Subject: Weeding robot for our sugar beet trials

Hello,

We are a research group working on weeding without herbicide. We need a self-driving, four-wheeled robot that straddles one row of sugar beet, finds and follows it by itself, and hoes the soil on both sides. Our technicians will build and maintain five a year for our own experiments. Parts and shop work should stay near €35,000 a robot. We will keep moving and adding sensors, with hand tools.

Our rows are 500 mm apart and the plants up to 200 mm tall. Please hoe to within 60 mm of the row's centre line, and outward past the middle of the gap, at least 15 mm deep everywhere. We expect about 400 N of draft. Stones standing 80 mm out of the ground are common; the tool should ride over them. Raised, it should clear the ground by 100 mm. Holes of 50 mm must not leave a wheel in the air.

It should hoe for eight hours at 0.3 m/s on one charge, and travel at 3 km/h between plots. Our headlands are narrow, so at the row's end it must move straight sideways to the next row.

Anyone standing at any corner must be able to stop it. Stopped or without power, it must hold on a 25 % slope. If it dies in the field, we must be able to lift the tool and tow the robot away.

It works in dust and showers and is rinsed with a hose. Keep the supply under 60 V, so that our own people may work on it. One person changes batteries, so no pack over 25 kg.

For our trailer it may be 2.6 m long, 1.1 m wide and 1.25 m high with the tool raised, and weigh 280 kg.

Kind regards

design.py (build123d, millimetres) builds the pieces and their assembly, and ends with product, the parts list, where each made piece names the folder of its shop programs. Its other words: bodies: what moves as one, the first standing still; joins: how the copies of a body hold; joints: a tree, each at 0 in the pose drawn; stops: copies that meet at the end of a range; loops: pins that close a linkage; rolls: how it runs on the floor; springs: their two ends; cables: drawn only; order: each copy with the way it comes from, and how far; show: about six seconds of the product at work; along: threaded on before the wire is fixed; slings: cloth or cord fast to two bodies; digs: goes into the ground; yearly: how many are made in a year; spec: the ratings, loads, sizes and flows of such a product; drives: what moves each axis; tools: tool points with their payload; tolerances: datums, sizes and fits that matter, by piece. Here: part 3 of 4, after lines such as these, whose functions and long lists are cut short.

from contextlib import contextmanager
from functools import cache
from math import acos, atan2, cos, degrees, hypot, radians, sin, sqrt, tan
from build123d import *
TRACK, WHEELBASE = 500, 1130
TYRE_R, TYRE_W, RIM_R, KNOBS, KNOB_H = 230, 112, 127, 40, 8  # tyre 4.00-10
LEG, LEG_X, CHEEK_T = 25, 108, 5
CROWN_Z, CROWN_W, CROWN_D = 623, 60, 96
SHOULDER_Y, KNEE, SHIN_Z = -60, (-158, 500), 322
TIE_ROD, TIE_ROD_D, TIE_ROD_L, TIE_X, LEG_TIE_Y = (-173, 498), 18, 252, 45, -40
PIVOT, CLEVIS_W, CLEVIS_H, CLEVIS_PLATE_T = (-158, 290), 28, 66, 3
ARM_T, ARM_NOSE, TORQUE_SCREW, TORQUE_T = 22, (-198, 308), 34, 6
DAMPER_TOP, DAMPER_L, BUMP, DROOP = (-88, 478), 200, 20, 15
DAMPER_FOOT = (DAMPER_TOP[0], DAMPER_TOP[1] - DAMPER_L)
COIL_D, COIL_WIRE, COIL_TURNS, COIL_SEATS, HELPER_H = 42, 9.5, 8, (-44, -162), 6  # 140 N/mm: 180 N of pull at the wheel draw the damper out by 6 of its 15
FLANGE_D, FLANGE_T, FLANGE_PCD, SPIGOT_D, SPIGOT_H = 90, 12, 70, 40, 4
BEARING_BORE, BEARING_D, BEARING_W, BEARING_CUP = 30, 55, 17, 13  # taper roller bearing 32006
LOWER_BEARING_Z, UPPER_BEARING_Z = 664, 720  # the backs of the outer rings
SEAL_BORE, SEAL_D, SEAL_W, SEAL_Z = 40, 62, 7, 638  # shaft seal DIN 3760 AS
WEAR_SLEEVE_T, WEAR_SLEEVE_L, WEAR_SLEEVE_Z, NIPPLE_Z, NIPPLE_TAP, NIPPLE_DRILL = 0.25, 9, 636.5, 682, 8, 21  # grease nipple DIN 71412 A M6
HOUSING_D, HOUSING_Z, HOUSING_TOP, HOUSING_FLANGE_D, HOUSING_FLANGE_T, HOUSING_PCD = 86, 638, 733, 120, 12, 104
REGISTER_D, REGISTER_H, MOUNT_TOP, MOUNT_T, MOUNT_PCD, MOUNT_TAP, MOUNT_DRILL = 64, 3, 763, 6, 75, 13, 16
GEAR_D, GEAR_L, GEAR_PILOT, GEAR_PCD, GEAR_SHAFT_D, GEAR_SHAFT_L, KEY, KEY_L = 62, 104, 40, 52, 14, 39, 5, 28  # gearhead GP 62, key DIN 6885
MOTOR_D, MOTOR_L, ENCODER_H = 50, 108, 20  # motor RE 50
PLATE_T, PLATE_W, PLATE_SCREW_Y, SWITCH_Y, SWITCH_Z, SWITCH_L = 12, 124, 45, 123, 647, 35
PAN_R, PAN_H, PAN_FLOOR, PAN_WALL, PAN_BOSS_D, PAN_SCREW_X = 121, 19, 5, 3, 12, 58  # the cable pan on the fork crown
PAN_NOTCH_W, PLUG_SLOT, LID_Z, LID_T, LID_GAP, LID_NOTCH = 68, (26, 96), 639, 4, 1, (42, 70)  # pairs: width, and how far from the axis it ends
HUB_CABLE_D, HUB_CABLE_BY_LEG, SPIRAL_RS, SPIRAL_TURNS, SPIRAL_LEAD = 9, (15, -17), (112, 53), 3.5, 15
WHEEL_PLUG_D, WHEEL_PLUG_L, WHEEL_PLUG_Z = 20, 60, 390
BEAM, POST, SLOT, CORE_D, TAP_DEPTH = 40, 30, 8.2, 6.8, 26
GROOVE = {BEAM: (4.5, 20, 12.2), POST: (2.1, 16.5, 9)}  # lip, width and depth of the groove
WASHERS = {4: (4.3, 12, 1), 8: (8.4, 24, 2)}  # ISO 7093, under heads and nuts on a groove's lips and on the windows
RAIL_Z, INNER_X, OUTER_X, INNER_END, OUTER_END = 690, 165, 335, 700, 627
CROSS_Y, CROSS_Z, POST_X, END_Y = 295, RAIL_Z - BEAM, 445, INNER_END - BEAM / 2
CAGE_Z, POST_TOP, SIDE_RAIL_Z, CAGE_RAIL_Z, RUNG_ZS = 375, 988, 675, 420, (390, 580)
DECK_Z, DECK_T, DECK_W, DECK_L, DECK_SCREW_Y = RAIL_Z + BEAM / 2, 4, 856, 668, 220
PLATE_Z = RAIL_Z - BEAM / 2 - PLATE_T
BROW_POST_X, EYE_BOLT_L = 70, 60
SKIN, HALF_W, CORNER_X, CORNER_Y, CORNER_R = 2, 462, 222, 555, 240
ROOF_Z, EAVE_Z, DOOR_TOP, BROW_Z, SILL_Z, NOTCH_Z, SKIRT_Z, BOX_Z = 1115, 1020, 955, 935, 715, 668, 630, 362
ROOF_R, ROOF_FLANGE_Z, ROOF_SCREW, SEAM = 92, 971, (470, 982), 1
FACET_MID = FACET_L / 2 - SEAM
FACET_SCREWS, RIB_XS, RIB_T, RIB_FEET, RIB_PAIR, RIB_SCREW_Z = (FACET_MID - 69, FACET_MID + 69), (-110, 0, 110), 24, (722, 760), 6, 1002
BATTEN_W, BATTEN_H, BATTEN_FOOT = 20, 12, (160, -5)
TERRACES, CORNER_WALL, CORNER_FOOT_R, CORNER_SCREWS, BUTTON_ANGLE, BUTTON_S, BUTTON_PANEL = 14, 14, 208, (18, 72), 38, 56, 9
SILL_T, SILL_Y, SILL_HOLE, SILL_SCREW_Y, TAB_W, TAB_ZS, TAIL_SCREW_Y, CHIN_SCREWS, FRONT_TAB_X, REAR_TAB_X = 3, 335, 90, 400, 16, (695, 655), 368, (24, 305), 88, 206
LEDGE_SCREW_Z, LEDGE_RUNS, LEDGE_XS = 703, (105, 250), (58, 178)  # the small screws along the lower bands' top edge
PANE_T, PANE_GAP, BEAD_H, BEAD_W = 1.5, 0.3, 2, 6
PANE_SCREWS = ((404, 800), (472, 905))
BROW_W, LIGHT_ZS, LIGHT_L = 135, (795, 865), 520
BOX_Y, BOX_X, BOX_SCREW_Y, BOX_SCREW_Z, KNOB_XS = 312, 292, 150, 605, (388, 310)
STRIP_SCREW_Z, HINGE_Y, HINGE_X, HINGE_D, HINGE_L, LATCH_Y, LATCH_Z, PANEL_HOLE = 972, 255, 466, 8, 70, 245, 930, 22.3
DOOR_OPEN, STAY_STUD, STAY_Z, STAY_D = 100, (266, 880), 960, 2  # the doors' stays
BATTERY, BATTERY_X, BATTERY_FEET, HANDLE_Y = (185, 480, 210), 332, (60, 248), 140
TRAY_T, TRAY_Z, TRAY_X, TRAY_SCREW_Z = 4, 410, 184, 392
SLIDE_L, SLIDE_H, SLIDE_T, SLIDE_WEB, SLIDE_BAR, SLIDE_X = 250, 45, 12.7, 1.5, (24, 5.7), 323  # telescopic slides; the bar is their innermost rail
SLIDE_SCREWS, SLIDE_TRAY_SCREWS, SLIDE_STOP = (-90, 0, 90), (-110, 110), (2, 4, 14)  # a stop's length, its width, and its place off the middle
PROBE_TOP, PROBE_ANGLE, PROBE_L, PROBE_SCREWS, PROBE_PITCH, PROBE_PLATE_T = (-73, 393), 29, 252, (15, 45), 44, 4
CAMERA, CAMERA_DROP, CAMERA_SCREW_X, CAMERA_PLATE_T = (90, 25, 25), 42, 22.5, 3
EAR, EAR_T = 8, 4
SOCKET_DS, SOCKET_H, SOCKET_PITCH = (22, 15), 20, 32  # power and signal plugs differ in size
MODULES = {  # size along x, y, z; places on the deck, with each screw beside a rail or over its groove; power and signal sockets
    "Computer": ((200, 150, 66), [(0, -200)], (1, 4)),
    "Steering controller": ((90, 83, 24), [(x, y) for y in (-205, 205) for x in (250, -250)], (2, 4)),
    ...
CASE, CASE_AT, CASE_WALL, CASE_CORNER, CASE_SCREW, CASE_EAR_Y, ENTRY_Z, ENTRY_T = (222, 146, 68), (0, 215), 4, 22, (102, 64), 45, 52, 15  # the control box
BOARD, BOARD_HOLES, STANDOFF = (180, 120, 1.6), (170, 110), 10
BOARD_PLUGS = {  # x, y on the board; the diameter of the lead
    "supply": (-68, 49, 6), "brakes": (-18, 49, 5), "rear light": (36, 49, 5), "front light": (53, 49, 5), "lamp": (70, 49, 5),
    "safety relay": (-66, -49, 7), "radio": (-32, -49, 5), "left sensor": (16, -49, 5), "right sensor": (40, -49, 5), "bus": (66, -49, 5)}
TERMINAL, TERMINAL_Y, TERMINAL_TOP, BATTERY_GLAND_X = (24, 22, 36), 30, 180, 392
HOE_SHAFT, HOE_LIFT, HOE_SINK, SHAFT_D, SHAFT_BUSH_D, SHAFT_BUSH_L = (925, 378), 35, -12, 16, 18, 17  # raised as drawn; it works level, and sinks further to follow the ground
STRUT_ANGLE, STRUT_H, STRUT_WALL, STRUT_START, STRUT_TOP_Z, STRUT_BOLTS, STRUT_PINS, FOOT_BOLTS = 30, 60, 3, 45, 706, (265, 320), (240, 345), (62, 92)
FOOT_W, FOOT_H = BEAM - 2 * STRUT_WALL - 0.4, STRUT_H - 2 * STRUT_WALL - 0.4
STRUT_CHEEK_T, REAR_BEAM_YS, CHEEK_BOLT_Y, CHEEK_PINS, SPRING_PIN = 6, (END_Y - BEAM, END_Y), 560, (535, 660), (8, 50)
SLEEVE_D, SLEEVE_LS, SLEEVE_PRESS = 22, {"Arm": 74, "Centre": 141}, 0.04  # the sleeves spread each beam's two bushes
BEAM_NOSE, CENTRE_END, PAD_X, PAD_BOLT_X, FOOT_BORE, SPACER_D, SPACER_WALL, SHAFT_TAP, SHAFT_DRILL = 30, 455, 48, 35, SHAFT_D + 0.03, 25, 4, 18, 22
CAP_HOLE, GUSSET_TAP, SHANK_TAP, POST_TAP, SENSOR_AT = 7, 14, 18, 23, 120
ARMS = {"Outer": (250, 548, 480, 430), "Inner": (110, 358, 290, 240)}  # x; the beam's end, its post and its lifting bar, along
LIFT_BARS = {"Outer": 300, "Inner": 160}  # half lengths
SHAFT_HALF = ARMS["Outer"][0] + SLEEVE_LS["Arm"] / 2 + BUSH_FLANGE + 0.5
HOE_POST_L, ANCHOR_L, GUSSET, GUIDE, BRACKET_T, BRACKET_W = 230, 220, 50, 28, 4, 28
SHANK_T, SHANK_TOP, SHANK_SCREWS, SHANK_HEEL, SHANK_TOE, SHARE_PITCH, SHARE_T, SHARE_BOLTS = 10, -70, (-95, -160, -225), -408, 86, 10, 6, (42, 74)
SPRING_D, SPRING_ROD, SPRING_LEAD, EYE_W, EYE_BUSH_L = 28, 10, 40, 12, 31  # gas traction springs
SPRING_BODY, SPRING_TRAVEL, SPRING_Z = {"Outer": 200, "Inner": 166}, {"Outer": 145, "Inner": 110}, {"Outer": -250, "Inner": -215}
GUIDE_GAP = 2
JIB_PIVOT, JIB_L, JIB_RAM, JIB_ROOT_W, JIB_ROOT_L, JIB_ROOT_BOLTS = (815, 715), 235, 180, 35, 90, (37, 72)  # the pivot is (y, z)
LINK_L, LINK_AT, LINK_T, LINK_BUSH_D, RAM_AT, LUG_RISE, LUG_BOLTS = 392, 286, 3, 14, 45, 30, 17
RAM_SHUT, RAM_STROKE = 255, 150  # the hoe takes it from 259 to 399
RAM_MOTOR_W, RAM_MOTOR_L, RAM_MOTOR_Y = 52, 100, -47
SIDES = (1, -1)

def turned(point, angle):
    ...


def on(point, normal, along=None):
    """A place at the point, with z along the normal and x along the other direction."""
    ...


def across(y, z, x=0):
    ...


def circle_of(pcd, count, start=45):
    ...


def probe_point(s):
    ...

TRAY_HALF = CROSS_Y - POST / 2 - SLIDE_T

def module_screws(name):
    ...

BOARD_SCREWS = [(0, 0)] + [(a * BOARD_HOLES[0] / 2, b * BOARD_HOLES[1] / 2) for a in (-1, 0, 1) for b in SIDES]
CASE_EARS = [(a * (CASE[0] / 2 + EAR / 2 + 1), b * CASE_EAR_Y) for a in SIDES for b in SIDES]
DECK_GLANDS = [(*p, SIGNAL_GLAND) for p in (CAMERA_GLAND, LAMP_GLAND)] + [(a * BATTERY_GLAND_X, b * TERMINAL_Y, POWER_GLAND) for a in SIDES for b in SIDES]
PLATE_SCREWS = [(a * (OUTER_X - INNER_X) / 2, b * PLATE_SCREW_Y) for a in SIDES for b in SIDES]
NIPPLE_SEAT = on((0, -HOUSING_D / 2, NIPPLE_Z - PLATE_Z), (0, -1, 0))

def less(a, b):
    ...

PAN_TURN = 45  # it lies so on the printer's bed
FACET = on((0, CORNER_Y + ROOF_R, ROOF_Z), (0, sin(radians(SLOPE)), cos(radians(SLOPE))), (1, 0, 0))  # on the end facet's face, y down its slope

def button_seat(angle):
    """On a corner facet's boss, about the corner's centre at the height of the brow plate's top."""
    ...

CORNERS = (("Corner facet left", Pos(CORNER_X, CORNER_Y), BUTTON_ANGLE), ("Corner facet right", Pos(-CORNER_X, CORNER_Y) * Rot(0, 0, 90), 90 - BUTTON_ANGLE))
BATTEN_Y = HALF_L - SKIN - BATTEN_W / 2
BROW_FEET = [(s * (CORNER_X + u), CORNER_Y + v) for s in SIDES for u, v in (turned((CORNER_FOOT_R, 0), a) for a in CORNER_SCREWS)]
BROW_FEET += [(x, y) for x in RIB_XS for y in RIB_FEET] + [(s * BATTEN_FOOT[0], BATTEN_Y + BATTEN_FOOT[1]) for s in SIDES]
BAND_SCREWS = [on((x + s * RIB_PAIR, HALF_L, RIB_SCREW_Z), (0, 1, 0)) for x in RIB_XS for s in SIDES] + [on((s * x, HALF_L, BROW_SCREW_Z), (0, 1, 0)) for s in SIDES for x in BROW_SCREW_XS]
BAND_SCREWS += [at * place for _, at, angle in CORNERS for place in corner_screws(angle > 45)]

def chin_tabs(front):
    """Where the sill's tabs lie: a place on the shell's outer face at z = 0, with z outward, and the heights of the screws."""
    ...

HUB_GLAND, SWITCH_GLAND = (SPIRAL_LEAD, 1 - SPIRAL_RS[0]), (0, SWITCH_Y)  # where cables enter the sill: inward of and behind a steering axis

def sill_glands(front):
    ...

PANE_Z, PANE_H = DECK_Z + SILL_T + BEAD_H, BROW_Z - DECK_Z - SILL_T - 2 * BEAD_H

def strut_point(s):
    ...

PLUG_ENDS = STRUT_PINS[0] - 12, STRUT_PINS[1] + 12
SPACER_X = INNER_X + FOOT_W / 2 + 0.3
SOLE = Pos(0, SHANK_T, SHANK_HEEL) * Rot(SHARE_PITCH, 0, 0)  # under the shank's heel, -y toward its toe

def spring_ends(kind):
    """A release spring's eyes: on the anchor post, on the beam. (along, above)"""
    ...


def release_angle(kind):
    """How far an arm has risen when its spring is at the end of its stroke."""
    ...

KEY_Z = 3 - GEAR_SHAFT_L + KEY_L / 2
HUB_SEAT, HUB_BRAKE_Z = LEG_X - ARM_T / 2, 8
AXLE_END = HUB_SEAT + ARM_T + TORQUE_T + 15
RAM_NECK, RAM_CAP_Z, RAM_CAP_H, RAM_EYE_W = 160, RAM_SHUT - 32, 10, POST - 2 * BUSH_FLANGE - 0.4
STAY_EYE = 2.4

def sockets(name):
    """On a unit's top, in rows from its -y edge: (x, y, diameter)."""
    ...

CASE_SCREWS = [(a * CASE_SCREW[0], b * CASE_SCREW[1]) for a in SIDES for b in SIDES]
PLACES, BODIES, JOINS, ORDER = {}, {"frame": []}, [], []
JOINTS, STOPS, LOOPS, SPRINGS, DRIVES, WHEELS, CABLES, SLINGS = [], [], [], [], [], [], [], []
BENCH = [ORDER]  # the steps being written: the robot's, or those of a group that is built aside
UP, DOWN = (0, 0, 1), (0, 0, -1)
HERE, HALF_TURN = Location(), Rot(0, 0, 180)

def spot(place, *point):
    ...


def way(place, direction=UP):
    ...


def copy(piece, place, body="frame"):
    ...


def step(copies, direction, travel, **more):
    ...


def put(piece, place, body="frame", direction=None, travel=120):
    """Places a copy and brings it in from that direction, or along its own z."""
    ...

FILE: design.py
@contextmanager
def aside(group, direction, travel):
    BENCH.append([])
    yield
    steps = BENCH.pop()
    BENCH[-1] += [{"group": group, "steps": steps}, {"put": ["@" + group], "from": list(direction), "travel": travel}]


def screws(piece, places, body="frame", patch=True):
    """The robot shakes, so every machine screw without a lock nut comes with a nylon locking patch."""
    return [put(piece + ", nylon patch" * patch, place, body, travel=int(piece.rpartition("x")[2]) + 15) for place in places]


def nuts(d, places, body="frame"):
    return [put(f"Lock nut M{d}", place, body, travel=25) for place in places]


def far_side(place, grip):
    return place * Pos(0, 0, -grip) * Rot(180, 0, 0)


def bolts(piece, d, places, grip, body="frame"):
    screws(piece, places, body, False)
    nuts(d, [far_side(place, grip) for place in places], body)


def washers(d, places, body="frame"):
    """Gives the places on top of them."""
    for place in places:
        put(f"Large washer M{d}", place, body, travel=20)
    return raised(places, WASHERS[d][2])


def washer_bolts(piece, places, grip, body="frame"):
    screws(piece, washers(8, places, body), body, False)
    nuts(8, washers(8, [far_side(place, grip) for place in places], body), body)


def clinch_nuts(places, host):
    for place in places:
        join(put("Clinch nut M4", place, travel=20), host, "press")


def glands(plate, holes, thickness):
    """Into a plate's underside, each with its nut on top."""
    for x, y, d in holes:
        put(f"Cable gland M{d}", far_side(plate * Pos(x, y), 0), travel=20)
    for x, y, d in holes:
        put(f"Panel nut M{d}", plate * Pos(x, y, thickness), travel=20)


def slot_nuts(size, d, faces, body="frame"):
    """A hammer nut under each place on a profile's face (x along the groove): dropped in and given a quarter turn."""
    for face in faces:
        name = copy(f"Hammer nut {size} M{d}", face * Pos(0, 0, -GROOVE[size][0]), body)
        step([name], way(face), 20, turn={"at": spot(face), "axis": way(face), "angle": 90})
    return faces


def raised(places, height):
    return [place * Pos(0, 0, height) for place in places]


def join(a, b, how):
    JOINS.append([a, b, how])


def sealant(piece, place, *hosts):
    ORDER.append({"put": [bead := copy(piece, place)], "in_place": "poured"})
    for host in hosts:
        join(bead, host, "glue")


def joint(name, kind, parent, child, place, **more):
    JOINTS.append({"name": name, "type": kind, "on": parent, "moves": child, "at": spot(place), "axis": way(place), **more})


def pin(length, place, body):
    """A shoulder screw through the middle of that place, from its +z side."""
    put(f"Shoulder screw 10x{length}", place * Pos(0, 0, length / 2), body, travel=length + 25)
    nuts(8, [far_side(place, length / 2)], body)


def bushes(piece, place, width, host, body):
    for face in (place * Pos(0, 0, width / 2), far_side(place, width / 2)):
        join(put(piece, face, body, travel=20), host, "press")


def along_y(x, y, z):
    """A profile that runs along y, with its x up."""
    return on((x, y, z), (0, 1, 0), UP)


def along_x(x, y, z):
    return on((x, y, z), (1, 0, 0), UP)


def build_frame():
    put("Cross beam", along_x(0, CROSS_Y, CROSS_Z))
    for s in SIDES:
        put("Inner rail", along_y(s * INNER_X, 0, RAIL_Z), direction=UP)
        put("Outer rail", along_y(s * OUTER_X, 0, RAIL_Z), direction=UP)
    put("Cross beam", along_x(0, -CROSS_Y, CROSS_Z), direction=DOWN)
    corners = [(a, b * CROSS_Y) for a in SIDES for b in SIDES]
    for s, y in corners:
        put("Cage post", Pos(s * INNER_X, y, CAGE_Z), direction=DOWN)
    screws("Cap screw M8x100", washers(8, [Pos(s * INNER_X, y, DECK_Z) for s, y in corners]))
    washer_bolts("Cap screw M8x100", [Pos(s * OUTER_X, y, DECK_Z) for s, y in corners], 2 * BEAM)
    for side in (HERE, HALF_TURN):
        out, ys = way(side, (1, 0, 0)), (CROSS_Y, -CROSS_Y)
        for y, z in [(y, z) for y in ys for z in RUNG_ZS]:
            put("Cage rung", side * along_x(INNER_X + POST / 2, y, z))
        screws("Button screw M8x50", washers(8, [side * on((INNER_X - POST / 2, y, z), (-1, 0, 0)) for y in ys for z in RUNG_ZS]))
        for y in ys:
            put("Corner post", side * Pos(POST_X, y, CAGE_Z), direction=out)
        screws("Button screw M8x40", [side * across(y, z, POST_X + POST / 2 - GROOVE[POST][2]) for y in ys for z in (*RUNG_ZS, CROSS_Z)])
        for x, z in ((INNER_X, CAGE_RAIL_Z), (POST_X, SIDE_RAIL_Z)):
            put("Side rail", side * along_y(x, 0, z), direction=DOWN, travel=70)
            screws("Button screw M8x50", washers(8, [side * on((x, s * (CROSS_Y + POST / 2), z), (0, s, 0)) for s in SIDES]))
    put("End beam", along_x(0, -END_Y, RAIL_Z), direction=(0, -1, 0))
    screws("Button screw M8x60", washers(8, [on((s * (INNER_X + BEAM / 2), -END_Y, RAIL_Z), (s, 0, 0)) for s in SIDES]))
    grip, cheeks = BEAM + 2 * STRUT_CHEEK_T, {}
    outside = lambda s, points: [on((s * (INNER_X + grip / 2), y, z), (s, 0, 0), (0, 1, 0)) for y, z in points]

    def pins(s, points):
        for place in raised(outside(s, points), (SPRING_PIN[1] - grip) / 2):
            join(put("Spring pin", place, travel=60), cheeks[s], "press")
    for s in SIDES:
        for k in (-s, s):
            cheeks[s] = put("Strut cheek", across(END_Y, RAIL_Z, s * INNER_X + k * BEAM / 2 - STRUT_CHEEK_T * (k < 0)), direction=(k, 0, 0), travel=30)
        bolts("Cap screw M8x65", 8, [far_side(place, grip) for place in outside(s, [(CHEEK_BOLT_Y, RAIL_Z)])], grip)
    for y in REAR_BEAM_YS:  # two, so that the jib can't twist them
        step([copy("Rear beam", along_x(0, y, RAIL_Z))], UP, 60)
    for s in SIDES:
        screws("Cap screw M8x70", outside(s, [(y, RAIL_Z) for y in REAR_BEAM_YS]))
        pins(s, [(y, RAIL_Z) for y in CHEEK_PINS])
        strut = Pos(s * INNER_X, *HOE_SHAFT) * Rot(STRUT_ANGLE, 0, 0)
        with aside(f"strut {s:+}", (0, 1, 0), 150):
            put("Strut", strut)
            put("Strut plug", strut * across(0, sum(PLUG_ENDS) / 2, -FOOT_W / 2), direction=way(strut), travel=180)
        bolts("Cap screw M8x65", 8, outside(s, map(strut_point, STRUT_BOLTS)), grip)
        pins(s, map(strut_point, STRUT_PINS))
    put("Jib root", along_y(0, INNER_END, RAIL_Z))
    screws("Cap screw M8x100", washers(8, [on((0, INNER_END - 2 * BEAM, RAIL_Z), (0, -1, 0))]))
    for s in SIDES:
        put("Jib cheek", across(*JIB_PIVOT, s * JIB_ROOT_W / 2 - CHEEK_T * (s < 0)), direction=(s, 0, 0), travel=30)
    bolts("Cap screw M6x55", 6, [across(INNER_END + y, RAIL_Z, JIB_ROOT_W / 2 + CHEEK_T) for y in JIB_ROOT_BOLTS], JIB_ROOT_W + 2 * CHEEK_T)


def swing_angle(length):
    """How far the swing frame has turned about +x when the damper has that length."""
    arm, reach = hypot(*less(DAMPER_FOOT, PIVOT)), hypot(*less(DAMPER_TOP, PIVOT))
    at_pivot = lambda side: degrees(acos((arm ** 2 + reach ** 2 - side ** 2) / (2 * arm * reach)))
    return round(at_pivot(DAMPER_L) - at_pivot(length), 2)


def build_wheel_unit(name, s, end):
    """s: +1 on the left of the robot; end: -1 at its front."""
    axis, fork, swing, wheel = Pos(s * TRACK / 2, end * WHEELBASE / 2), f"{name} fork", f"{name} swing frame", f"{name} wheel"
    level = lambda z, x=0, y=0: axis * Pos(x, y, z)
    under = lambda z, x=0, y=0: level(z, x, y) * Rot(180, 0, 0)
    faces = slot_nuts(BEAM, 6, [axis * on((x, y, PLATE_Z + PLATE_T), DOWN, (0, 1, 0)) for x, y in PLATE_SCREWS])
    put("Steering plate", level(PLATE_Z), direction=DOWN, travel=40)
    screws("Cap screw M6x20", raised(faces, PLATE_T))
    put("Zero switch", level(SWITCH_Z, 0, SWITCH_Y), direction=DOWN, travel=70)
    put("Switch nut", under(PLATE_Z, 0, SWITCH_Y), travel=40)
    put("Switch nut", level(PLATE_Z + PLATE_T, 0, SWITCH_Y), travel=40)
    with aside(f"{name} bearing unit", DOWN, 150):
        housing = put("Bearing housing", level(PLATE_Z))
        for seat in (under(LOWER_BEARING_Z), level(UPPER_BEARING_Z)):
            step([cup := copy("Bearing cup", seat), copy("Bearing cone", seat, fork)], way(seat), 40)
            join(cup, housing, "press")
        join(put("Shaft seal", level(SEAL_Z), direction=DOWN, travel=20), housing, "press")
        put("Pan lid", level(LID_Z), direction=DOWN, travel=30)
        screws("Countersunk screw M5x16", [under(LID_Z, x, y) for x, y in circle_of(HOUSING_PCD, 4, 0)])
        with aside(f"{name} sleeved shaft", DOWN, 150):
            shaft = put("Steering shaft", level(CROWN_Z), fork)
            join(put("Wear sleeve", level(WEAR_SLEEVE_Z), fork, travel=130), shaft, "press")
        join(put("Shaft plug", under(CROWN_Z - SPIGOT_H), fork, travel=20), shaft, "press")
        put("Shaft nut", level(UPPER_BEARING_Z + BEARING_W), fork, travel=25)
    screws("Cap screw M6x20", [level(PLATE_Z + PLATE_T, x, y) for x, y in circle_of(HOUSING_PCD, 4)])
    put("Grease nipple", level(PLATE_Z) * NIPPLE_SEAT, travel=20)
    with aside(f"{name} steering drive", UP, 80):
        step([gearhead := copy("Gearhead", level(MOUNT_TOP)), output := copy("Gearhead shaft", level(MOUNT_TOP), fork), copy("Steering motor", level(MOUNT_TOP + GEAR_L)),
              copy("Steering encoder", level(MOUNT_TOP + GEAR_L + MOTOR_L))], UP, 0)
        put("Key", level(MOUNT_TOP + KEY_Z), fork, (1, 0, 0), 15)
        put("Motor mount", level(HOUSING_TOP), direction=DOWN, travel=60)
        screws("Cap screw M5x16", [under(MOUNT_TOP - MOUNT_T, x, y) for x, y in circle_of(GEAR_PCD, 4)])
    screws("Cap screw M5x40", [level(MOUNT_TOP, x, y) for x, y in circle_of(MOUNT_PCD, 4, 0)])

    with aside(f"{name} fork weldment", DOWN, 40):  # TIG, in a jig
        crown, legs = put("Fork crown", level(CROWN_Z - LEG), fork), []
        for k in SIDES:
            legs.append(leg := put("Fork leg", axis * across(*KNEE, k * LEG_X - LEG / 2), fork, (k, 0, 0), 40))
            join(leg, crown, "weld")
            for piece, point in (("Knee cheek", DAMPER_TOP), ("Clevis cheek", PIVOT)):
                for n in SIDES:
                    join(put(piece, axis * across(*point, k * LEG_X + n * LEG / 2 - CHEEK_T * (n < 0)), fork, (n, 0, 0), 30), leg, "weld")
            join(put("Clevis plate", axis * on((k * LEG_X, KNEE[0] - LEG / 2, SHIN_Z), (0, -1, 0), (1, 0, 0)), fork, travel=30), leg, "weld")
        rod = put("Tie rod", axis * across(*TIE_ROD), fork, (0, -1, 0), 40)
        for leg in legs:
            join(rod, leg, "weld")
        put("Cable pan", level(CROWN_Z) * Rot(0, 0, -PAN_TURN), fork, travel=30)
        screws("Countersunk screw M5x16", [level(CROWN_Z + PAN_FLOOR, k * PAN_SCREW_X) for k in SIDES], fork)
        bolts("Button screw M6x30", 6, [level(CROWN_Z + PAN_H, 0, k * SWITCH_Y) for k in SIDES], PAN_H, fork)  # the zero switch senses their heads
    screws("Cap screw M8x35", [under(CROWN_Z - LEG, x, y) for x, y in circle_of(FLANGE_PCD, 6, 0)], fork)
    with aside(f"{name} swing weldment", DOWN, 80):
        outward = Vector(0, *less(ARM_NOSE, (0, TYRE_R))).normalized()
        bow, arms = put("Bowed rod", axis * on((0, *ARM_NOSE), Vector(1, 0, 0).cross(outward), (1, 0, 0)), swing), []
        for k in SIDES:
            arms.append(put("Swing arm", axis * across(0, TYRE_R, k * LEG_X - ARM_T / 2), swing, (k, 0, 0), 40))
            join(arms[-1], bow, "weld")
        for k, arm in zip(SIDES, arms):
            for point in (PIVOT, DAMPER_FOOT) if k == s else (PIVOT,):
                bushes("Pivot bush", axis * across(*point, k * LEG_X), ARM_T, arm, swing)
    for k in SIDES:
        pin(35, axis * on((k * LEG_X, *PIVOT), (k, 0, 0)), fork)
    top, tube, plunger = axis * Pos(s * LEG_X, *DAMPER_TOP), f"{name} damper", f"{name} damper rod"
    step([case := copy("Damper body", top, tube), ram := copy("Damper rod", top, plunger), coil := copy("Damper spring", top * Pos(0, 0, COIL_SEATS[1]), tube),
          copy("Damper helper", top * Pos(0, 0, COIL_SEATS[0]), tube)], (0, 0.94, 0.342), 120)
    pin(35, top * on((0, 0, 0), (s, 0, 0)), fork)
    pin(35, top * on((0, 0, -DAMPER_L), (s, 0, 0)), plunger)
    hub = axis * across(0, TYRE_R)
    step([stator := copy("Hub stator", hub, swing), copy("Hub brake", hub, swing), copy("Brake release", hub * Pos(0, 0, AXLE_END), swing),
          rotor := copy("Hub rotor", hub, wheel), tyre := copy("Tyre", hub, wheel)], DOWN, 120)
    for k in SIDES:
        face = HUB_SEAT + ARM_T
        put("Torque plate", axis * across(0, TYRE_R, k * face - TORQUE_T * (k < 0)), swing, (k, 0, 0), 30)
        screws("Cap screw M6x20", [axis * on((k * (face + TORQUE_T), -TORQUE_SCREW, TYRE_R), (k, 0, 0))], swing)
        put("Axle nut", axis * on((k * (face + TORQUE_T), 0, TYRE_R), (k, 0, 0)), swing, travel=25)

    ties = [("Rod tie", across(*TIE_ROD, x), rod) for x in (-TIE_X, 0, TIE_X)] + [("Leg tie", on((-s * LEG_X, LEG_TIE_Y, CROWN_Z - LEG / 2), (0, -s, 0), (s, 0, 0)), legs[s > 0])]
    shin = on((s * LEG_X, KNEE[0], WHEEL_PLUG_Z), UP, (-s, 0, 0))
    plug = put("Wheel plug", axis * shin * Pos((LEG + WHEEL_PLUG_D) / 2, 0), fork, (0, -1, 0), 40)
    ties += [("Plug tie", shin, legs[s < 0])]
    for piece, place, host in ties:
        ORDER.append({"put": [tie := copy(piece, axis * place, fork)], "in_place": "tied"})
        join(tie, host, "tie")
    join(tie, plug, "tie")

    joint(f"{name} steering", "hinge", "frame", fork, level(CROWN_Z), range=[-180, 180])
    joint(f"{name} suspension", "hinge", fork, swing, axis * across(*PIVOT), range=[swing_angle(DAMPER_L + DROOP), swing_angle(DAMPER_L - BUMP)])
    joint(f"{name} damper eye", "hinge", fork, tube, top * across(0, 0))
    joint(f"{name} damper stroke", "slide", tube, plunger, top, range=[-DROOP, BUMP])
    joint(f"{name} drive", "hinge", swing, wheel, hub)
    LOOPS.append({"between": [plunger, swing], "at": spot(top, 0, 0, -DAMPER_L), "axis": [1, 0, 0]})
    STOPS.extend({"joint": f"{name} damper stroke", "at": at, "between": [ram, case]} for at in (-DROOP, BUMP))
    SPRINGS.append({"copy": coil, "from": [tube, spot(top, 0, 0, COIL_SEATS[0])], "to": [plunger, spot(top, 0, 0, COIL_SEATS[1])]})
    DRIVES.append({"joint": f"{name} steering", "by": [gearhead, output], "rated": 41, "peak": 75, "speed": 200})  # 0.42 N m x 139 x 70 %
    DRIVES.append({"joint": f"{name} drive", "by": [stator, rotor], "rated": 54, "peak": 90, "speed": 270, "brake": True})  # 0.5 N m/A x 10 x 90 %, at 12 and 20 A; the brake holds 40 N m
    WHEELS.append([f"{name} drive", tyre])


HOE = Pos(0, *HOE_SHAFT) * Rot(HOE_LIFT, 0, 0)  # y along the beams, z above them
RAM_MOTOR = Pos(0, RAM_MOTOR_Y, 62)


def hoe_point(along, above, lift):
    u, v = turned((along, above), lift)
    return HOE_SHAFT[0] + u, HOE_SHAFT[1] + v

def jib_angle(lift):
    run = less(hoe_point(LINK_AT, 0, lift), JIB_PIVOT)
    return degrees(atan2(run[1], run[0]) + acos((JIB_L ** 2 + hypot(*run) ** 2 - LINK_L ** 2) / (2 * JIB_L * hypot(*run))))


def ram_length(lift):
    u, v = turned((JIB_RAM, -LUG_RISE), jib_angle(lift))
    return hypot(*less((JIB_PIVOT[0] + u, JIB_PIVOT[1] + v), hoe_point(RAM_AT, LUG_RISE, lift)))


def guide_bracket(place, body):
    """An angle bracket in the corner at that place, with its level leg screwed to a groove."""
    faces = slot_nuts(POST, 6, [place * on((0, GUIDE - 10, 0), UP, (0, 1, 0))], body)
    put("Guide bracket", place, body, travel=40)
    screws("Button screw M6x10", raised(faces, BRACKET_T), body)


def cap(place, host, body):
    join(put("End cap", place, body, travel=20), host, "press")


def pivot(kind, place, beam, body):
    tube = put(f"{kind} sleeve", place, body, travel=SLEEVE_LS[kind] / 2 + 25)
    join(tube, beam, "press")
    bushes("Shaft bush", place, SLEEVE_LS[kind], tube, body)


def arm_name(kind, s):
    return f"{kind.lower()} {'left' if s > 0 else 'right'}"


def build_hoe_arm(kind, s, bar):
    """It slides onto the shaft from its side."""
    x, end, post, rest = ARMS[kind]
    name, out = arm_name(kind, s), (s, 0, 0)
    arm, body = HOE * Pos(s * x, 0, 0), f"{name} hoe arm"
    with aside(body, out, SHAFT_HALF + 130 - x):
        beam = put(f"{kind} beam", arm * along_y(0, 0, 0), body)
        pivot("Arm", arm * on((0, 0, 0), out), beam, body)
        put("Hoe post", arm * Pos(0, post, -POST / 2), body, way(arm, DOWN), 40)
        screws("Button screw M8x50", [arm * Pos(0, post, POST / 2)], body)
        back = arm * Pos(0, post + POST / 2, 0)
        corner = back * Pos(0, 0, -POST / 2) * Rot(0, 180, 0)
        put("Gusset", corner, body, way(arm, (0, 1, 0)), 40)
        screws("Button screw M6x16", [corner * on((0, BRACKET_T, GUSSET - 10), (0, 1, 0)), corner * Pos(0, GUSSET - 10, BRACKET_T)], body)
        if kind == "Outer":
            put("Ground sensor", far_side(arm * Pos(0, SENSOR_AT), POST / 2), body, travel=30)
        cap(arm * along_y(0, end, 0), beam, body)
        cap(far_side(arm * along_y(0, 0, 0), BEAM_NOSE), beam, body)
        with aside(f"{name} tine", way(arm, (0, 1, 0)), 60):
            put("Shank", back, body)
            put(f"{kind} share", back * SOLE * Pos(0, 0, -SHARE_T), body, way(back * SOLE, DOWN), 30)
            bolts("Share bolt M6x25", 6, [far_side(back * SOLE * Pos(0, -y), SHARE_T) for y in SHARE_BOLTS], SHARE_T + SHANK_T, body)
        screws("Button screw M6x25", [back * on((0, SHANK_T, z), (0, 1, 0)) for z in SHANK_SCREWS], body)
    joint(f"{name} release", "hinge", "lift frame", body, arm * across(0, 0), range=[0, release_angle(kind)])
    STOPS.append({"joint": f"{name} release", "at": 0, "between": [beam, bar]})


def build_release_spring(kind, s):
    """Outboard of its arm. It holds an inner share down against 240 N of draft, and an outer one against 340 N; their points swing up to 94 and 99 above the ground."""
    name, out, washer, piece = arm_name(kind, s), (s, 0, 0), WASHERS[8][2], "Long release spring" if kind == "Outer" else "Release spring"
    bodies, tube, plunger = ("lift frame", f"{name} hoe arm"), f"{name} release spring", f"{name} release spring rod"
    faces = [HOE * on((s * (ARMS[kind][0] + POST / 2), *eye), out) for eye in spring_ends(kind)]
    eyes = [washers(8, [face], body)[0] * Pos(0, 0, EYE_BUSH_L / 2) for face, body in zip(faces, bodies)]
    axis = on(eyes[0].position, eyes[1].position - eyes[0].position, (1, 0, 0))
    step([case := copy(f"{piece} tube", axis, tube), rod := copy(f"{piece} rod", axis, plunger), *[copy(f"{piece} bush", eye, body) for eye, body in zip(eyes, bodies)]], out, 40)
    for face, body in zip(faces, bodies):
        screws("Button screw M8x80", raised([face], washer + EYE_BUSH_L), body, False)
        nuts(8, washers(8, [far_side(face, POST)], body), body)
    joint(f"{name} spring eye", "hinge", bodies[0], tube, axis * across(0, 0))
    joint(f"{name} spring stroke", "slide", tube, plunger, axis, range=[0, SPRING_TRAVEL[kind]])
    LOOPS.append({"between": [plunger, bodies[1]], "at": spot(eyes[1]), "axis": [1, 0, 0]})
    STOPS.append({"joint": f"{name} spring stroke", "at": SPRING_TRAVEL[kind], "between": [rod, case]})


def build_hoe():
    """The hoe is built on its shaft on the bench, and goes into the struts as one."""
    lift, bars, struts = "lift frame", {}, [Pos(s * INNER_X, *HOE_SHAFT) * Rot(STRUT_ANGLE, 0, 0) for s in SIDES]
    with aside("hoe", way(struts[0], DOWN), 80):
        put("Hoe shaft", across(*HOE_SHAFT))
        with aside(lift, (1, 0, 0), SHAFT_HALF + 90):
            centre = put("Centre beam", HOE * Pos(0, 0, -POST / 2) * Rot(0, 0, 90), lift)
            pivot("Centre", HOE * across(0, 0), centre, lift)
            bushes("Link bush", HOE * across(LINK_AT, 0), POST, centre, lift)
            cap(HOE * along_y(0, CENTRE_END, 0), centre, lift)
            for kind, (x, _, _, rest) in ARMS.items():
                bars[kind] = put(f"{kind} lifting bar", HOE * along_x(0, rest, -POST), lift, way(HOE, DOWN), 40)
                washer_bolts("Button screw M8x80", [HOE * Pos(s * PAD_BOLT_X, rest, POST / 2) for s in SIDES], 2 * POST, lift)
                for s in SIDES:
                    put("Anchor post", HOE * Pos(s * x, rest, -1.5 * POST), lift, way(HOE, DOWN), 40)
                    screws("Button screw M8x40", [HOE * Pos(s * x, rest, -POST / 2 - GROOVE[POST][2])], lift)
                    cap(HOE * on((s * LIFT_BARS[kind], rest, -POST), (s, 0, 0), UP), bars[kind], lift)
            for s in SIDES:
                put("Ram lug", HOE * across(RAM_AT, 0, s * POST / 2 - CHEEK_T * (s < 0)), lift, (s, 0, 0), 30)
            bolts("Button screw M6x50", 6, [HOE * across(RAM_AT + s * LUG_BOLTS, 0, POST / 2 + CHEEK_T) for s in SIDES], POST + 2 * CHEEK_T, lift)
        for kind, (x, _, _, rest) in sorted(ARMS.items()):
            for s, strut in zip(SIDES, struts):
                if kind == "Outer":
                    put("Strut foot", strut * across(0, 0, -FOOT_W / 2), direction=(s, 0, 0), travel=160)
                    put("Middle spacer", on((s * SPACER_X, *HOE_SHAFT), (s, 0, 0)))
                build_hoe_arm(kind, s, bars[kind])
                for k in SIDES:
                    guide_bracket(HOE * Pos(s * x + k * (POST / 2 + GUIDE_GAP), rest, -POST / 2) * Rot(0, 0, -90 * k), lift)
                build_release_spring(kind, s)
        screws("Button screw M8x16", washers(8, [on((s * SHAFT_HALF, *HOE_SHAFT), (s, 0, 0)) for s in SIDES]))
    for s, strut in zip(SIDES, struts):
        bolts("Button screw M6x50", 6, [strut * on((s * BEAM / 2, 0, z), (s, 0, 0)) for z in FOOT_BOLTS], BEAM)

    jib = Pos(0, *JIB_PIVOT) * Rot(jib_angle(HOE_LIFT), 0, 0)
    foot, eye = HOE * across(RAM_AT, LUG_RISE), jib * across(JIB_RAM, -LUG_RISE)
    ram, out = on(foot.position, eye.position - foot.position, (1, 0, 0)), ram_length(HOE_LIFT) - RAM_SHUT
    with aside("ram", way(ram), 60):
        step([housing := copy("Ram housing", ram, "ram"), copy("Ram motor", ram * RAM_MOTOR, "ram"), copy("Ram tube", ram * Pos(0, 0, RAM_NECK), "ram"),
              copy("Ram cap", ram * Pos(0, 0, RAM_CAP_Z), "ram"), rod := copy("Ram rod", ram * Pos(0, 0, out), "ram rod")], UP, 0)
        bushes("Pivot bush", foot, RAM_EYE_W, housing, "ram")
        bushes("Pivot bush", eye, RAM_EYE_W, rod, "ram rod")
    pin(40, foot, lift)
    with aside("jib", way(jib, (0, 1, 0)), 80):
        boom = put("Jib", jib * along_y(0, 0, 0), "jib")
        for y in (0, JIB_L):
            bushes("Link bush", jib * across(y, 0), POST, boom, "jib")
        for s in SIDES:
            put("Ram lug", jib * across(JIB_RAM, 0, s * POST / 2 - CHEEK_T * (s < 0)) * Rot(0, 0, 180), "jib", (s, 0, 0), 30)
        bolts("Button screw M6x50", 6, [jib * across(JIB_RAM + s * LUG_BOLTS, 0, POST / 2 + CHEEK_T) for s in SIDES], POST + 2 * CHEEK_T, "jib")
    pin(45, jib * across(0, 0), "frame")
    pin(40, eye, "jib")
    heel, tip = HOE * across(LINK_AT, 0), jib * across(JIB_L, 0)
    link = on(heel.position, tip.position - heel.position, (1, 0, 0))
    put("Lift link", link, "link", (0, 0.5, 0.866))
    pin(40, heel, "link")
    pin(40, tip, "link")

    JOINTS.insert(0, {"name": "hoe lift", "type": "hinge", "on": "frame", "moves": lift, "at": [0, *HOE_SHAFT], "axis": [1, 0, 0]})
    joint("jib", "hinge", "frame", "jib", jib * across(0, 0))
    joint("link", "hinge", "jib", "link", tip)
    joint("ram foot", "hinge", lift, "ram", foot)
    joint("ram", "slide", "ram", "ram rod", ram, range=[round(ram_length(HOE_SINK) - ram_length(HOE_LIFT), 1), 0])
    LOOPS.extend([{"between": ["link", lift], "at": spot(heel), "axis": [1, 0, 0]}, {"between": ["ram rod", "jib"], "at": spot(eye), "axis": [1, 0, 0]}])
    DRIVES.append({"joint": "ram", "by": [housing, rod], "rated": 3500, "peak": 4500, "speed": 25, "brake": True})  # it has no brake: its screw locks itself
    return ram


PROBE = on((INNER_X, *PROBE_TOP), (0, *less(probe_point(1), PROBE_TOP)), (1, 0, 0))
CAMERA_MOUNTS = (on((0, -INNER_END, RAIL_Z), (0, -1, 0), (1, 0, 0)), on((0, -CROSS_Y, CROSS_Z - BEAM / 2), DOWN, (1, 0, 0)))  # ahead, and at the ground


def build_electrics():
    for side in (HERE, HALF_TURN):
        out = way(side, (1, 0, 0))
        for s in SIDES:
            slide = side * on((SLIDE_X, s * (CROSS_Y - POST / 2), RUNG_ZS[0]), (0, -s, 0), (1, 0, 0))
            faces = slot_nuts(POST, 5, [slide * Pos(x, 0) for x in SLIDE_SCREWS])
            step([copy(f"Slide {rail} rail", slide) for rail in ("outer", "middle", "inner")], way(slide), 30)
            screws("Button screw M5x8", raised(faces, SLIDE_WEB))
        with aside(f"battery drawer {out[0]:+.0f}", out, 320):
            tray = put("Battery tray", side * Pos(0, 0, TRAY_Z))
            clinch_nuts([far_side(side * across(s * BOX_SCREW_Y, TRAY_SCREW_Z, HALF_W - SKIN), TRAY_T) for s in SIDES], tray)
            put("Battery", side * Pos(BATTERY_X, 0, TRAY_Z))
            bolts("Button screw M6x16", 6, [side * Pos(BATTERY_X + a * BATTERY_FEET[0], b * BATTERY_FEET[1], TRAY_Z + EAR_T) for a in SIDES for b in SIDES], EAR_T + TRAY_T)
        screws("Button screw M5x10", [side * on((SLIDE_X + x, s * (TRAY_HALF - TRAY_T), RUNG_ZS[0]), (0, -s, 0)) for s in SIDES for x in SLIDE_TRAY_SCREWS])
    faces = slot_nuts(POST, 5, [on((INNER_X - POST / 2, PROBE_TOP[0] + s * PROBE_PITCH / 2, CAGE_RAIL_Z), (-1, 0, 0), (0, 1, 0)) for s in SIDES])
    with aside("ground probe", (-1, 0, 0), 60):
        put("Probe arm", PROBE)
        put("Ground lamp", PROBE * Pos(0, 0, PROBE_L), travel=30)
        seats = slot_nuts(POST, 5, [PROBE * on((-POST / 2, 0, s), (-1, 0, 0), UP) for s in PROBE_SCREWS])
        put("Probe plate", across(*PROBE_TOP, INNER_X - POST / 2 - PROBE_PLATE_T), direction=(-1, 0, 0), travel=30)
        screws("Button screw M5x10", raised(seats, PROBE_PLATE_T))
    screws("Button screw M5x10", raised(faces, PROBE_PLATE_T))
    for k, mount in enumerate(CAMERA_MOUNTS):
        faces = slot_nuts(BEAM, 6, [mount * Pos(s * 2 * CAMERA_SCREW_X, 0) for s in SIDES])
        with aside(f"camera {k + 1}", way(mount), 60):
            put("Camera plate", mount)
            put("Camera", mount * Pos(0, -CAMERA_DROP, CAMERA_PLATE_T), travel=30)
            screws("Button screw M4x8", [far_side(mount * Pos(s * CAMERA_SCREW_X, -CAMERA_DROP), 0) for s in SIDES])
        screws("Button screw M6x12", raised(faces, CAMERA_PLATE_T))
    faces = slot_nuts(BEAM, 6, [on((a * OUTER_X, b * DECK_SCREW_Y, DECK_Z), UP, (0, 1, 0)) for a in SIDES for b in SIDES])
    with aside("deck", UP, 360):
        put("Deck", Pos(0, 0, DECK_Z))
        glands(Pos(0, 0, DECK_Z), DECK_GLANDS, DECK_T)
    screws("Button screw M6x12", raised(faces, DECK_T))
    top = DECK_Z + DECK_T
    for name, (_, places, _) in MODULES.items():
        for x, y in places:
            put(name, Pos(x, y, top))
        screws("Button screw M4x8", [Pos(x, y, top + EAR_T) for x, y in module_screws(name)])
    case = Pos(*CASE_AT, top)
    put("Control box", case)
    screws("Button screw M4x8", [case * Pos(x, y, EAR_T) for x, y in CASE_EARS])
    put("Control board", case * Pos(0, 0, CASE_WALL + STANDOFF))
    screws("Cap screw M3x6", [case * Pos(x, y, CASE_WALL + STANDOFF + BOARD[2]) for x, y in BOARD_SCREWS])
    with aside("control box lid", UP, 30):
        lid = put("Control box lid", case * Pos(0, 0, CASE[2]))
        join(put("Lid gasket", case * Pos(0, 0, CASE[2] - 0.4), direction=DOWN, travel=15), lid, "glue")
    screws("Button screw M4x12", [case * Pos(x, y, CASE[2] + CASE_WALL) for x, y in CASE_SCREWS])


def build_end(end, front):
    """One end of the shell, with its light band."""
    name, out, deck = "Front" if front else "Rear", way(end, (0, 1, 0)), DECK_Z + SILL_T
    faces = slot_nuts(BEAM, 6, [end * on((s * OUTER_X, SILL_SCREW_Y, DECK_Z), UP, (0, 1, 0)) for s in SIDES])
    tabs, ledge = ([end * place * Pos(z, 0) for place, heights in chin_tabs(front) for z in heights if (z == LEDGE_SCREW_Z) == small] for small in (False, True))
    with aside(f"{name.lower()} sill", UP, 400):
        floor = put(f"{name} sill", end * Pos(0, 0, DECK_Z))
        clinch_nuts([far_side(tab, SKIN + SILL_T) for tab in tabs], floor)
        glands(end * Pos(0, 0, DECK_Z), sill_glands(front), SILL_T)
    screws("Button screw M6x12", raised(faces, SILL_T))
    for s in SIDES:
        housing = list(UNITS.values()).index((-s, -1) if front else (s, 1)) + 1
        join(put("Sill collar", end * Pos(s * TRACK / 2, WHEELBASE / 2, deck), travel=300), f"Bearing housing-{housing}", "press")
    for s in SIDES:
        put("Brow post", end * Pos(s * BROW_POST_X, END_Y, deck))
    screws("Eye bolt M8x60", washers(8, [far_side(end * Pos(s * BROW_POST_X, END_Y, DECK_Z), BEAM) for s in SIDES]))
    for z in LIGHT_ZS:
        faces = slot_nuts(POST, 5, [end * on((s * BROW_POST_X, END_Y + POST / 2, z), (0, 1, 0), UP) for s in SIDES])
        put("Light bar", end * on((0, END_Y + POST / 2, z), (0, 1, 0), (1, 0, 0)))
        screws("Button screw M5x8", raised(faces, SKIN))
    top = BROW_Z + SILL_T
    with aside(f"{name.lower()} panes", UP, 300):
        panes = [put(piece, end * Pos(0, 0, PANE_Z), travel=260) for piece in ("Window", "Louvre mask", "Diffuser")]
    sealant("Sill bead", end * Pos(0, 0, PANE_Z), floor, *panes)
    with aside(f"{name.lower()} brow", UP, 200):
        brow = put("Brow plate", end * Pos(0, 0, BROW_Z))
        for piece, at, angle in CORNERS:
            seat = end * at * Pos(0, 0, top) * button_seat(angle)
            with aside(f"{name.lower()} {piece.lower()}", UP, 40):
                put(piece, end * at * Pos(0, 0, top))
                put("Stop button", seat, travel=70)
                put("Panel nut M22", far_side(seat, BUTTON_PANEL), travel=50)
        put("Brow batten", end * Pos(0, BATTEN_Y, top + BATTEN_H / 2), travel=30)
        for x in RIB_XS:
            put("Facet rib", end * Pos(x, 0, top))
        screws("Tapping screw 3.5x13", [far_side(end * Pos(x, y, BROW_Z), 0) for x, y in BROW_FEET], patch=False)
    screws("Button screw M8x16", [end * Pos(s * BROW_POST_X, END_Y, top) for s in SIDES])
    sealant("Brow bead", end * Pos(0, 0, PANE_Z), brow, *panes)
    put("Upper band", end * Pos(0, 0, SKIRT_Z), direction=out, travel=500)
    screws("Tapping screw 3.5x13", [end * place for place in BAND_SCREWS], patch=False)
    heads = [end * on((s * HALF_W, y, z), (s, 0, 0)) for s in SIDES for y, z in PANE_SCREWS]
    screws("Button screw M4x16", heads, patch=False)
    nuts(4, washers(4, [far_side(head, SKIN + 3 * PANE_T) for head in heads]))
    for piece in ["Front band"] if front else ["Rear band left", "Rear band right"]:
        put(piece, end * Pos(0, 0, SKIRT_Z), direction=out, travel=400)
    screws("Button screw M4x8", tabs)
    screws("Tapping screw 3.5x13", ledge, patch=False)
    facet = end * FACET * Pos(0, FACET_MID, -SKIN)
    if front:
        halves = [put("Front facet", facet)]
    else:
        with aside("rear facet", way(facet), 60):
            halves = [put("Rear facet", facet * turn) for turn in (HALF_TURN, HERE)]
            put("Dome", facet * Pos(0, 0, SKIN), travel=30)
            put("Panel nut M16", far_side(facet, 0), travel=25)
    screws("Tapping screw 3.5x13", [facet * Pos(x, s - FACET_MID, SKIN) for x in RIB_XS for s in FACET_SCREWS], patch=False)
    for turn in () if front else (HERE, HALF_TURN):
        sealant("Facet seal", facet * turn, *halves)
    return halves[0]


def build_side(side, name):
    face, out, door = HALF_W - SKIN, way(side, (1, 0, 0)), f"{name} door"
    panel = lambda z: side * across(0, z, face)
    for s in SIDES:
        y = s * (CROSS_Y + POST / 2)
        faces = slot_nuts(POST, 6, [side * on((x, y, z), (0, s, 0), (1, 0, 0)) for x, z in zip(KNOB_XS, RUNG_ZS)])
        put("Battery end cover", side * on((BOX_X, y + SKIN * (s > 0), BOX_Z), (0, -1, 0), (1, 0, 0)), direction=out, travel=200)
        for place in raised(faces, SKIN):
            put("Cover knob", place, travel=12)
    faces = slot_nuts(POST, 5, [side * on((face, s * CROSS_Y, BOX_SCREW_Z), (1, 0, 0), UP) for s in SIDES])
    put("Battery cover", panel(BOX_Z))
    screws("Button screw M5x8", raised(faces, SKIN))
    screws("Button screw M4x8", [side * across(s * BOX_SCREW_Y, TRAY_SCREW_Z, HALF_W) for s in SIDES])
    faces = slot_nuts(POST, 5, [side * across(s * BOX_SCREW_Y, SIDE_RAIL_Z, face) for s in SIDES])
    anchor = slot_nuts(POST, 5, [side * on((POST_X, CROSS_Y - POST / 2, STAY_Z), (0, -1, 0), UP)])
    with aside(door, out, 80):
        lower = put("Lower strip", panel(SKIRT_Z))
        hinges = [side * Pos(HINGE_X, s * HINGE_Y, SILL_Z) for s in SIDES]
        leaves = []
        for hinge in hinges:
            step([base := copy("Hinge base", hinge), leaf := copy("Hinge leaf", hinge, door)], out, 30)
            join(base, lower, "weld")
            leaves.append(leaf)
        sheet = put("Door", panel(SILL_Z + SEAM), door, way(side, (-1, 0, 0)), 30)
        for leaf in leaves:
            join(leaf, sheet, "weld")
        stud = side * on((HALF_W, *STAY_STUD), (-1, 0, 0))
        join(put("Clinch stud M4", stud, door, out, 20), sheet, "press")
        stay = put("Door stay", side, direction=way(stud), travel=30)
        nuts(4, raised([stud], SKIN + STAY_EYE), door)
        latches = {}
        for s in SIDES:
            seat, latch = side * on((HALF_W, s * LATCH_Y, LATCH_Z), (1, 0, 0), UP), f"{name} latch {1 + (s < 0)}"
            step([body := copy("Latch body", seat, door), wing := copy("Latch wing", seat, latch)], out, 50)
            put("Panel nut M22", far_side(seat, SKIN), door, travel=25)
            put("Latch cam", seat, latch, way(seat, DOWN), 25)
            screws("Button screw M5x12", [far_side(seat, 21.1)], latch)
            latches[latch] = seat, wing, body
    screws("Button screw M5x8", raised(faces, SKIN))
    screws("Button screw M5x10", raised(anchor, STAY_EYE))
    faces = slot_nuts(POST, 5, [side * on((face, s * CROSS_Y, STRIP_SCREW_Z), (1, 0, 0), UP) for s in SIDES])
    upper = put("Upper strip", panel(DOOR_TOP + SEAM))
    screws("Button screw M5x8", raised(faces, SKIN))
    SLINGS.append([stay, "frame", door])
    joint(door, "hinge", "frame", door, side * along_y(HINGE_X, 0, SILL_Z), range=[0, DOOR_OPEN], after={latch: 90 for latch in latches}, holds_by="hand")
    for latch, (seat, wing, body) in latches.items():
        joint(latch, "hinge", door, latch, seat, holds_by=[wing, body])  # it turns a quarter, between stops inside the latch
    return upper


UNITS = {"front left": (1, -1), "front right": (-1, -1), "rear left": (1, 1), "rear right": (-1, 1)}
build_frame()
for unit, (hand, end) in UNITS.items():
    build_wheel_unit(unit, hand, end)
RAM = build_hoe()
build_electrics()
facets = build_end(HERE, False), build_end(HALF_TURN, True)
strips = build_side(HERE, "left"), build_side(HALF_TURN, "right")
with aside("roof", UP, 150):
    roof = put("Roof", Pos(0, 0, ROOF_Z))
    clinch_nuts([on((a * (HALF_W - 2 * SKIN), b * ROOF_SCREW[0], ROOF_SCREW[1]), (-a, 0, 0)) for a in SIDES for b in SIDES], roof)
for turn, facet, upper in zip((HERE, HALF_TURN), facets, strips):
    screws("Button screw M4x8", [turn * across(s * ROOF_SCREW[0], ROOF_SCREW[1], HALF_W) for s in SIDES])
    sealant("Ridge seal", turn * Pos(0, 0, ROOF_Z), roof, facet)
    sealant("Eave seal", turn * Pos(0, 0, EAVE_Z), roof, upper)


# ---------------------------------------------------------------- harness

HARNESS_Z, TRUNK_X, LANE = 845, 120, 11
POWER, SIGNAL = SOCKET_DS
FREE_SOCKETS = {(name, k, kind): [(x + u, y + v, DECK_Z + DECK_T + size[2] + SOCKET_H) for u, v, d in sockets(name) if d == kind]
                for name, (size, places, _) in MODULES.items() for k, (x, y) in enumerate(places) for kind in SOCKET_DS}
LANES = {1: 0, -1: 0}


def socket(name, k=0, kind=POWER):
    return [FREE_SOCKETS[name, k, kind].pop(0)]


def board_plug(name):
    """The corners from a plug on the board out through the box's entry frame."""
    (u, v, d), floor = BOARD_PLUGS[name], DECK_Z + DECK_T
    x, beyond = CASE_AT[0] + u, (CASE[1] / 2 + ENTRY_T + 3.5 * d) * v / abs(v)
    return [(x, CASE_AT[1] + v, floor + CASE_WALL + STANDOFF + BOARD[2]), (x, CASE_AT[1] + v, floor + ENTRY_Z), (x, CASE_AT[1] + beyond, floor + ENTRY_Z)]


def bent(body, d, *corners):
    """Straight runs between the corners, and bends of a little over three diameters."""
    points = [Vector(*c) for c in corners]
    ways = [(b - a).normalized() for a, b in zip(points, points[1:])]
    marks = [(points[0], ways[0])]
    for corner, before, after in zip(points[1:], ways, ways[1:]):
        reach = 3.3 * d * tan(radians(before.get_angle(after)) / 2)
        marks += [(corner - before * reach, before), (corner + after * reach, after)]
    return [[body, [round(v, 2) for v in p], [round(v, 4) + 0.0 for v in w]] for p, w in [*marks, (points[-1], ways[-1])]]


def harness(d, plug, *onward):
    """The corners from a plug up into the trunk on that side of the deck, along it, over to above the first of the others, and through these."""
    start, end = plug[-1], onward[0]
    side = 1 if max(start[0], end[0], key=abs) > 0 else -1
    lane, LANES[side] = LANES[side], LANES[side] + 1
    x, z = side * (TRUNK_X + lane % 7 * LANE), HARNESS_Z + lane // 7 * LANE
    trunk = [(x, p[1], z) for p in (start, end) if abs(p[0] - x) > 7 * d and abs(start[1] - end[1]) > 7 * d]
    return bent("frame", d, *plug, (*start[:2], z), *trunk, (*end[:2], z), *onward)


def cable(d, *runs, finish="black rubber"):
    CABLES.append({"d": d, "finish": finish, "through": [mark for run in runs for mark in run]})


def wire(d, plug, onward, finish="black rubber"):
    cable(d, harness(d, plug, *onward), finish=finish)


def wire_wheel_unit(k, name, s, end):
    hub = lambda u, v, z: (s * (TRACK / 2 - u), end * WHEELBASE / 2 + v, z)  # u counts inward
    motor_z, encoder_z = MOUNT_TOP + GEAR_L + MOTOR_L - 20, MOUNT_TOP + GEAR_L + MOTOR_L + ENCODER_H / 2
    for d, kind, u, z, lead in ((7, POWER, MOTOR_D / 2, motor_z, 50), (5, SIGNAL, 15, encoder_z, 80)):
        wire(d, socket("Steering controller", k, kind), [hub(u + lead, 0, z), hub(u, 0, z)])
    wire(5, socket("Steering controller", k, SIGNAL), [hub(*SWITCH_GLAND, SWITCH_Z + SWITCH_L + 6)])
    # In place of a loop that hangs where the fork would catch it, 1.8 m of the hub cable lie in the pan: they pack against its wall after 225 degrees one way, and onto the shaft after 255 the other.
    # The spiral's points are given to the frame
    d, fork, lying, count = HUB_CABLE_D, f"{name} fork", CROWN_Z + PAN_FLOOR + HUB_CABLE_D / 2, round(8 * SPIRAL_TURNS)
    (outer, inner), spiral = SPIRAL_RS, []
    for n in range(1, count):
        angle = 45 * (count - n)
        u, v = turned((0, outer + (inner - outer) * n / count), angle)
        along = turned((1, 0), angle)
        spiral.append(["frame", [round(c, 2) for c in hub(u, v, lying)], [round(-s * along[0], 4) + 0.0, round(along[1], 4) + 0.0, 0]])
    u, z, behind, shin = LEG_X - HUB_CABLE_BY_LEG[0], CROWN_Z - LEG / 2 + HUB_CABLE_BY_LEG[1], TIE_ROD[0] + (TIE_ROD_D + d) / 2, (LEG + WHEEL_PLUG_D) / 2 - LEG_X
    cable(d, harness(d, socket("Wheel controller", k), hub(*HUB_GLAND, lying), hub(-SPIRAL_LEAD, HUB_GLAND[1], lying)), spiral,
          bent(fork, d, hub(-5, inner, lying), hub(8, inner, lying), hub(48, inner, z), hub(u, inner, z), hub(u, SHOULDER_Y + 6, z), hub(80, behind, TIE_ROD[1]), hub(shin, behind, TIE_ROD[1]),
               hub(shin, KNEE[0], WHEEL_PLUG_Z + WHEEL_PLUG_L / 2)))
    cable(d, bent(fork, d, hub(shin, KNEE[0], WHEEL_PLUG_Z - WHEEL_PLUG_L / 2), hub(shin, KNEE[0], 342), hub(-76, -135, 320)), bent(f"{name} swing frame", d, hub(-69, -90, 262), hub(-69, -12, 234)))


# Rails: 48 V, 130 A at peak (4 x 20 + 4 x 9 + 7 + 7), from two batteries, each behind its 80 A fuse, through the main switch to fuse block 1; cables 10, 25 mm2, with ring lugs on M8 studs.
#   Through two contactors in series (150 A) and fuse block 2 it feeds the drives and the lift. Nothing on board is over 60 V, and no current returns through the frame, so it has no earth.
#   The charge socket (20 A, its own fuse 25 A) lies on the batteries' side of the main switch, so the robot is charged switched off; cables 10.
#   24 V 10 A (5 A used, fuse 7.5 A; no motor hangs on it) and 12 V 10 A come from the converters on fuse block 1 (fuses 10 A), ahead of the contactors; cables 6, 2 x 1.5 mm2. 5 V 1 A is made on the control board.
# Hub motors (48 V, 12 A, 20 A peak) and their Hall encoders: one wheel controller each (fuse 25 A; cable 9, 2 x 4 mm2); from it cable 9, 3 x 2.5 mm2, 2 brake and 5 signal cores, to the wheel plug.
#   While the hoe is down, their controllers keep to the lasting 12 A, which is 940 N in all.
# Hub brakes (24 V, 0.5 A each): the control board's brake output, which the safety relay feeds and a 27 V clamp lets drop fast; cable 5 from wheel controller to wheel controller, and on in the hub cables.
# Steering motors (48 V, 9 A peak): one steering controller each (fuse 10 A); cables 7, 2 x 1.5 mm2. Its encoder and zero switch, cables 5, go to the same controller.
#   The encoder counts whole turns, unpowered too, so no axis is ever homed. The switch checks it straight ahead, and is the limit switch at half a turn either way.
# Lift actuator (48 V, 5 A): the lift controller on fuse block 2 (fuse 10 A; cables 6), whose transistor bridge ramps it and limits it to 6.5 A; its potentiometer goes there too, cable 5.
# Stop loop (two channels): the four stop buttons, cables 4, the radio receiver, the charge socket's interlock, cables 5, and the board's watchdog relay each have a contact in both channels of the safety relay.
#   That is fed from the board (24 V, 2.4 A, fuse 4 A; cable 7), and feeds both contactors' coils and the brakes: any stop, or a loss of supply, cuts drives and lift and shuts the brakes.
#   It stays off until its reset button is pressed and let go, and resets only if both contactors' mirror contacts, read through the coils' cables 4, show them open.
# Light bars (24 V, 0.4 A each) and ground lamp (0.3 A), behind one fuse of 3 A: one transistor for each end and one for the lamp, cables 5. Ground sensors (24 V): analogue inputs of the control board, cables 5.
# Computer (12 V, 6 A): cameras, cable 5; inertial sensor, cable 4. The antenna goes to the radio receiver, cable 4. CAN runs from the computer through the controllers to the control board,
#   cable 5, with the 12 V that keeps their logic, encoders and zero switches alive while the contactors are open.
# The harness is laced into two trunks; its ties are left out, and cables of several cores are drawn as one
for k, (unit, (hand, end)) in enumerate(UNITS.items()):
    wire_wheel_unit(k, unit, hand, end)
    for d, name in ((7, "Steering controller"), (9, "Wheel controller")):
        wire(d, socket("Fuse block", 1), socket(name, k))
for s in SIDES:
    for pole, name, finish in zip(SIDES, ("Main switch", "Fuse block"), ("red rubber", "black rubber")):
        x, y, gland = s * (BATTERY_X + (BATTERY[0] + TERMINAL[0]) / 2), s * pole * TERMINAL_Y, s * BATTERY_GLAND_X
        wire(10, socket(name), [(gland, y, 668), (x, y, 622), (x, y, TRAY_Z + TERMINAL_TOP)], finish)
wire(10, socket("Charge socket"), socket("Main switch"), "red rubber")
wire(10, socket("Charge socket"), socket("Fuse block"))
wire(10, socket("Main switch"), socket("Fuse block"), "red rubber")
for k in (0, 1):
    wire(10, socket("Contactor", k), socket("Fuse block", k), "red rubber")
    wire(4, socket("Safety relay", 0, SIGNAL), socket("Contactor", k, SIGNAL), "yellow rubber")
wire(10, socket("Contactor", 0), socket("Contactor", 1), "red rubber")
wire(6, socket("Fuse block", 1), socket("Lift controller"))
wire(10, socket("Fuse block"), socket("Fuse block", 1))
for name, load in (("Converter 24 V", board_plug("supply")), ("Converter 12 V", socket("Computer"))):
    wire(6, socket("Fuse block"), socket(name))
    wire(6, load, socket(name))
CAN_BUS = [("Computer", 0)] + [(f"{kind} controller", k) for kind, k in (("Steering", 0), ("Wheel", 0), ("Wheel", 2), ("Steering", 2), ("Steering", 3), ("Wheel", 3), ("Wheel", 1), ("Steering", 1), ("Lift", 0))]
for a, b in zip(CAN_BUS, CAN_BUS[1:]):
    wire(5, socket(*a, SIGNAL), socket(*b, SIGNAL), "violet rubber")
wire(5, board_plug("bus"), socket(*CAN_BUS[-1], SIGNAL), "violet rubber")
BRAKE_LINE = (2, 0, 1, 3)
for plug, k in zip([board_plug("brakes")] + [socket("Wheel controller", k, SIGNAL) for k in BRAKE_LINE[:-1]], BRAKE_LINE):
    wire(5, plug, socket("Wheel controller", k, SIGNAL), "orange rubber")
for d, plug, name in ((4, socket("Computer", 0, SIGNAL), "Inertial sensor"), (5, board_plug("radio"), "Radio receiver")):
    wire(d, plug, socket(name, 0, SIGNAL))
for d, plug in ((7, board_plug("safety relay")), (5, socket("Radio receiver", 0, SIGNAL)), (5, socket("Charge socket", 0, SIGNAL))):
    wire(d, plug, socket("Safety relay", 0, SIGNAL), "yellow rubber")

LIGHT_Y = END_Y + POST / 2
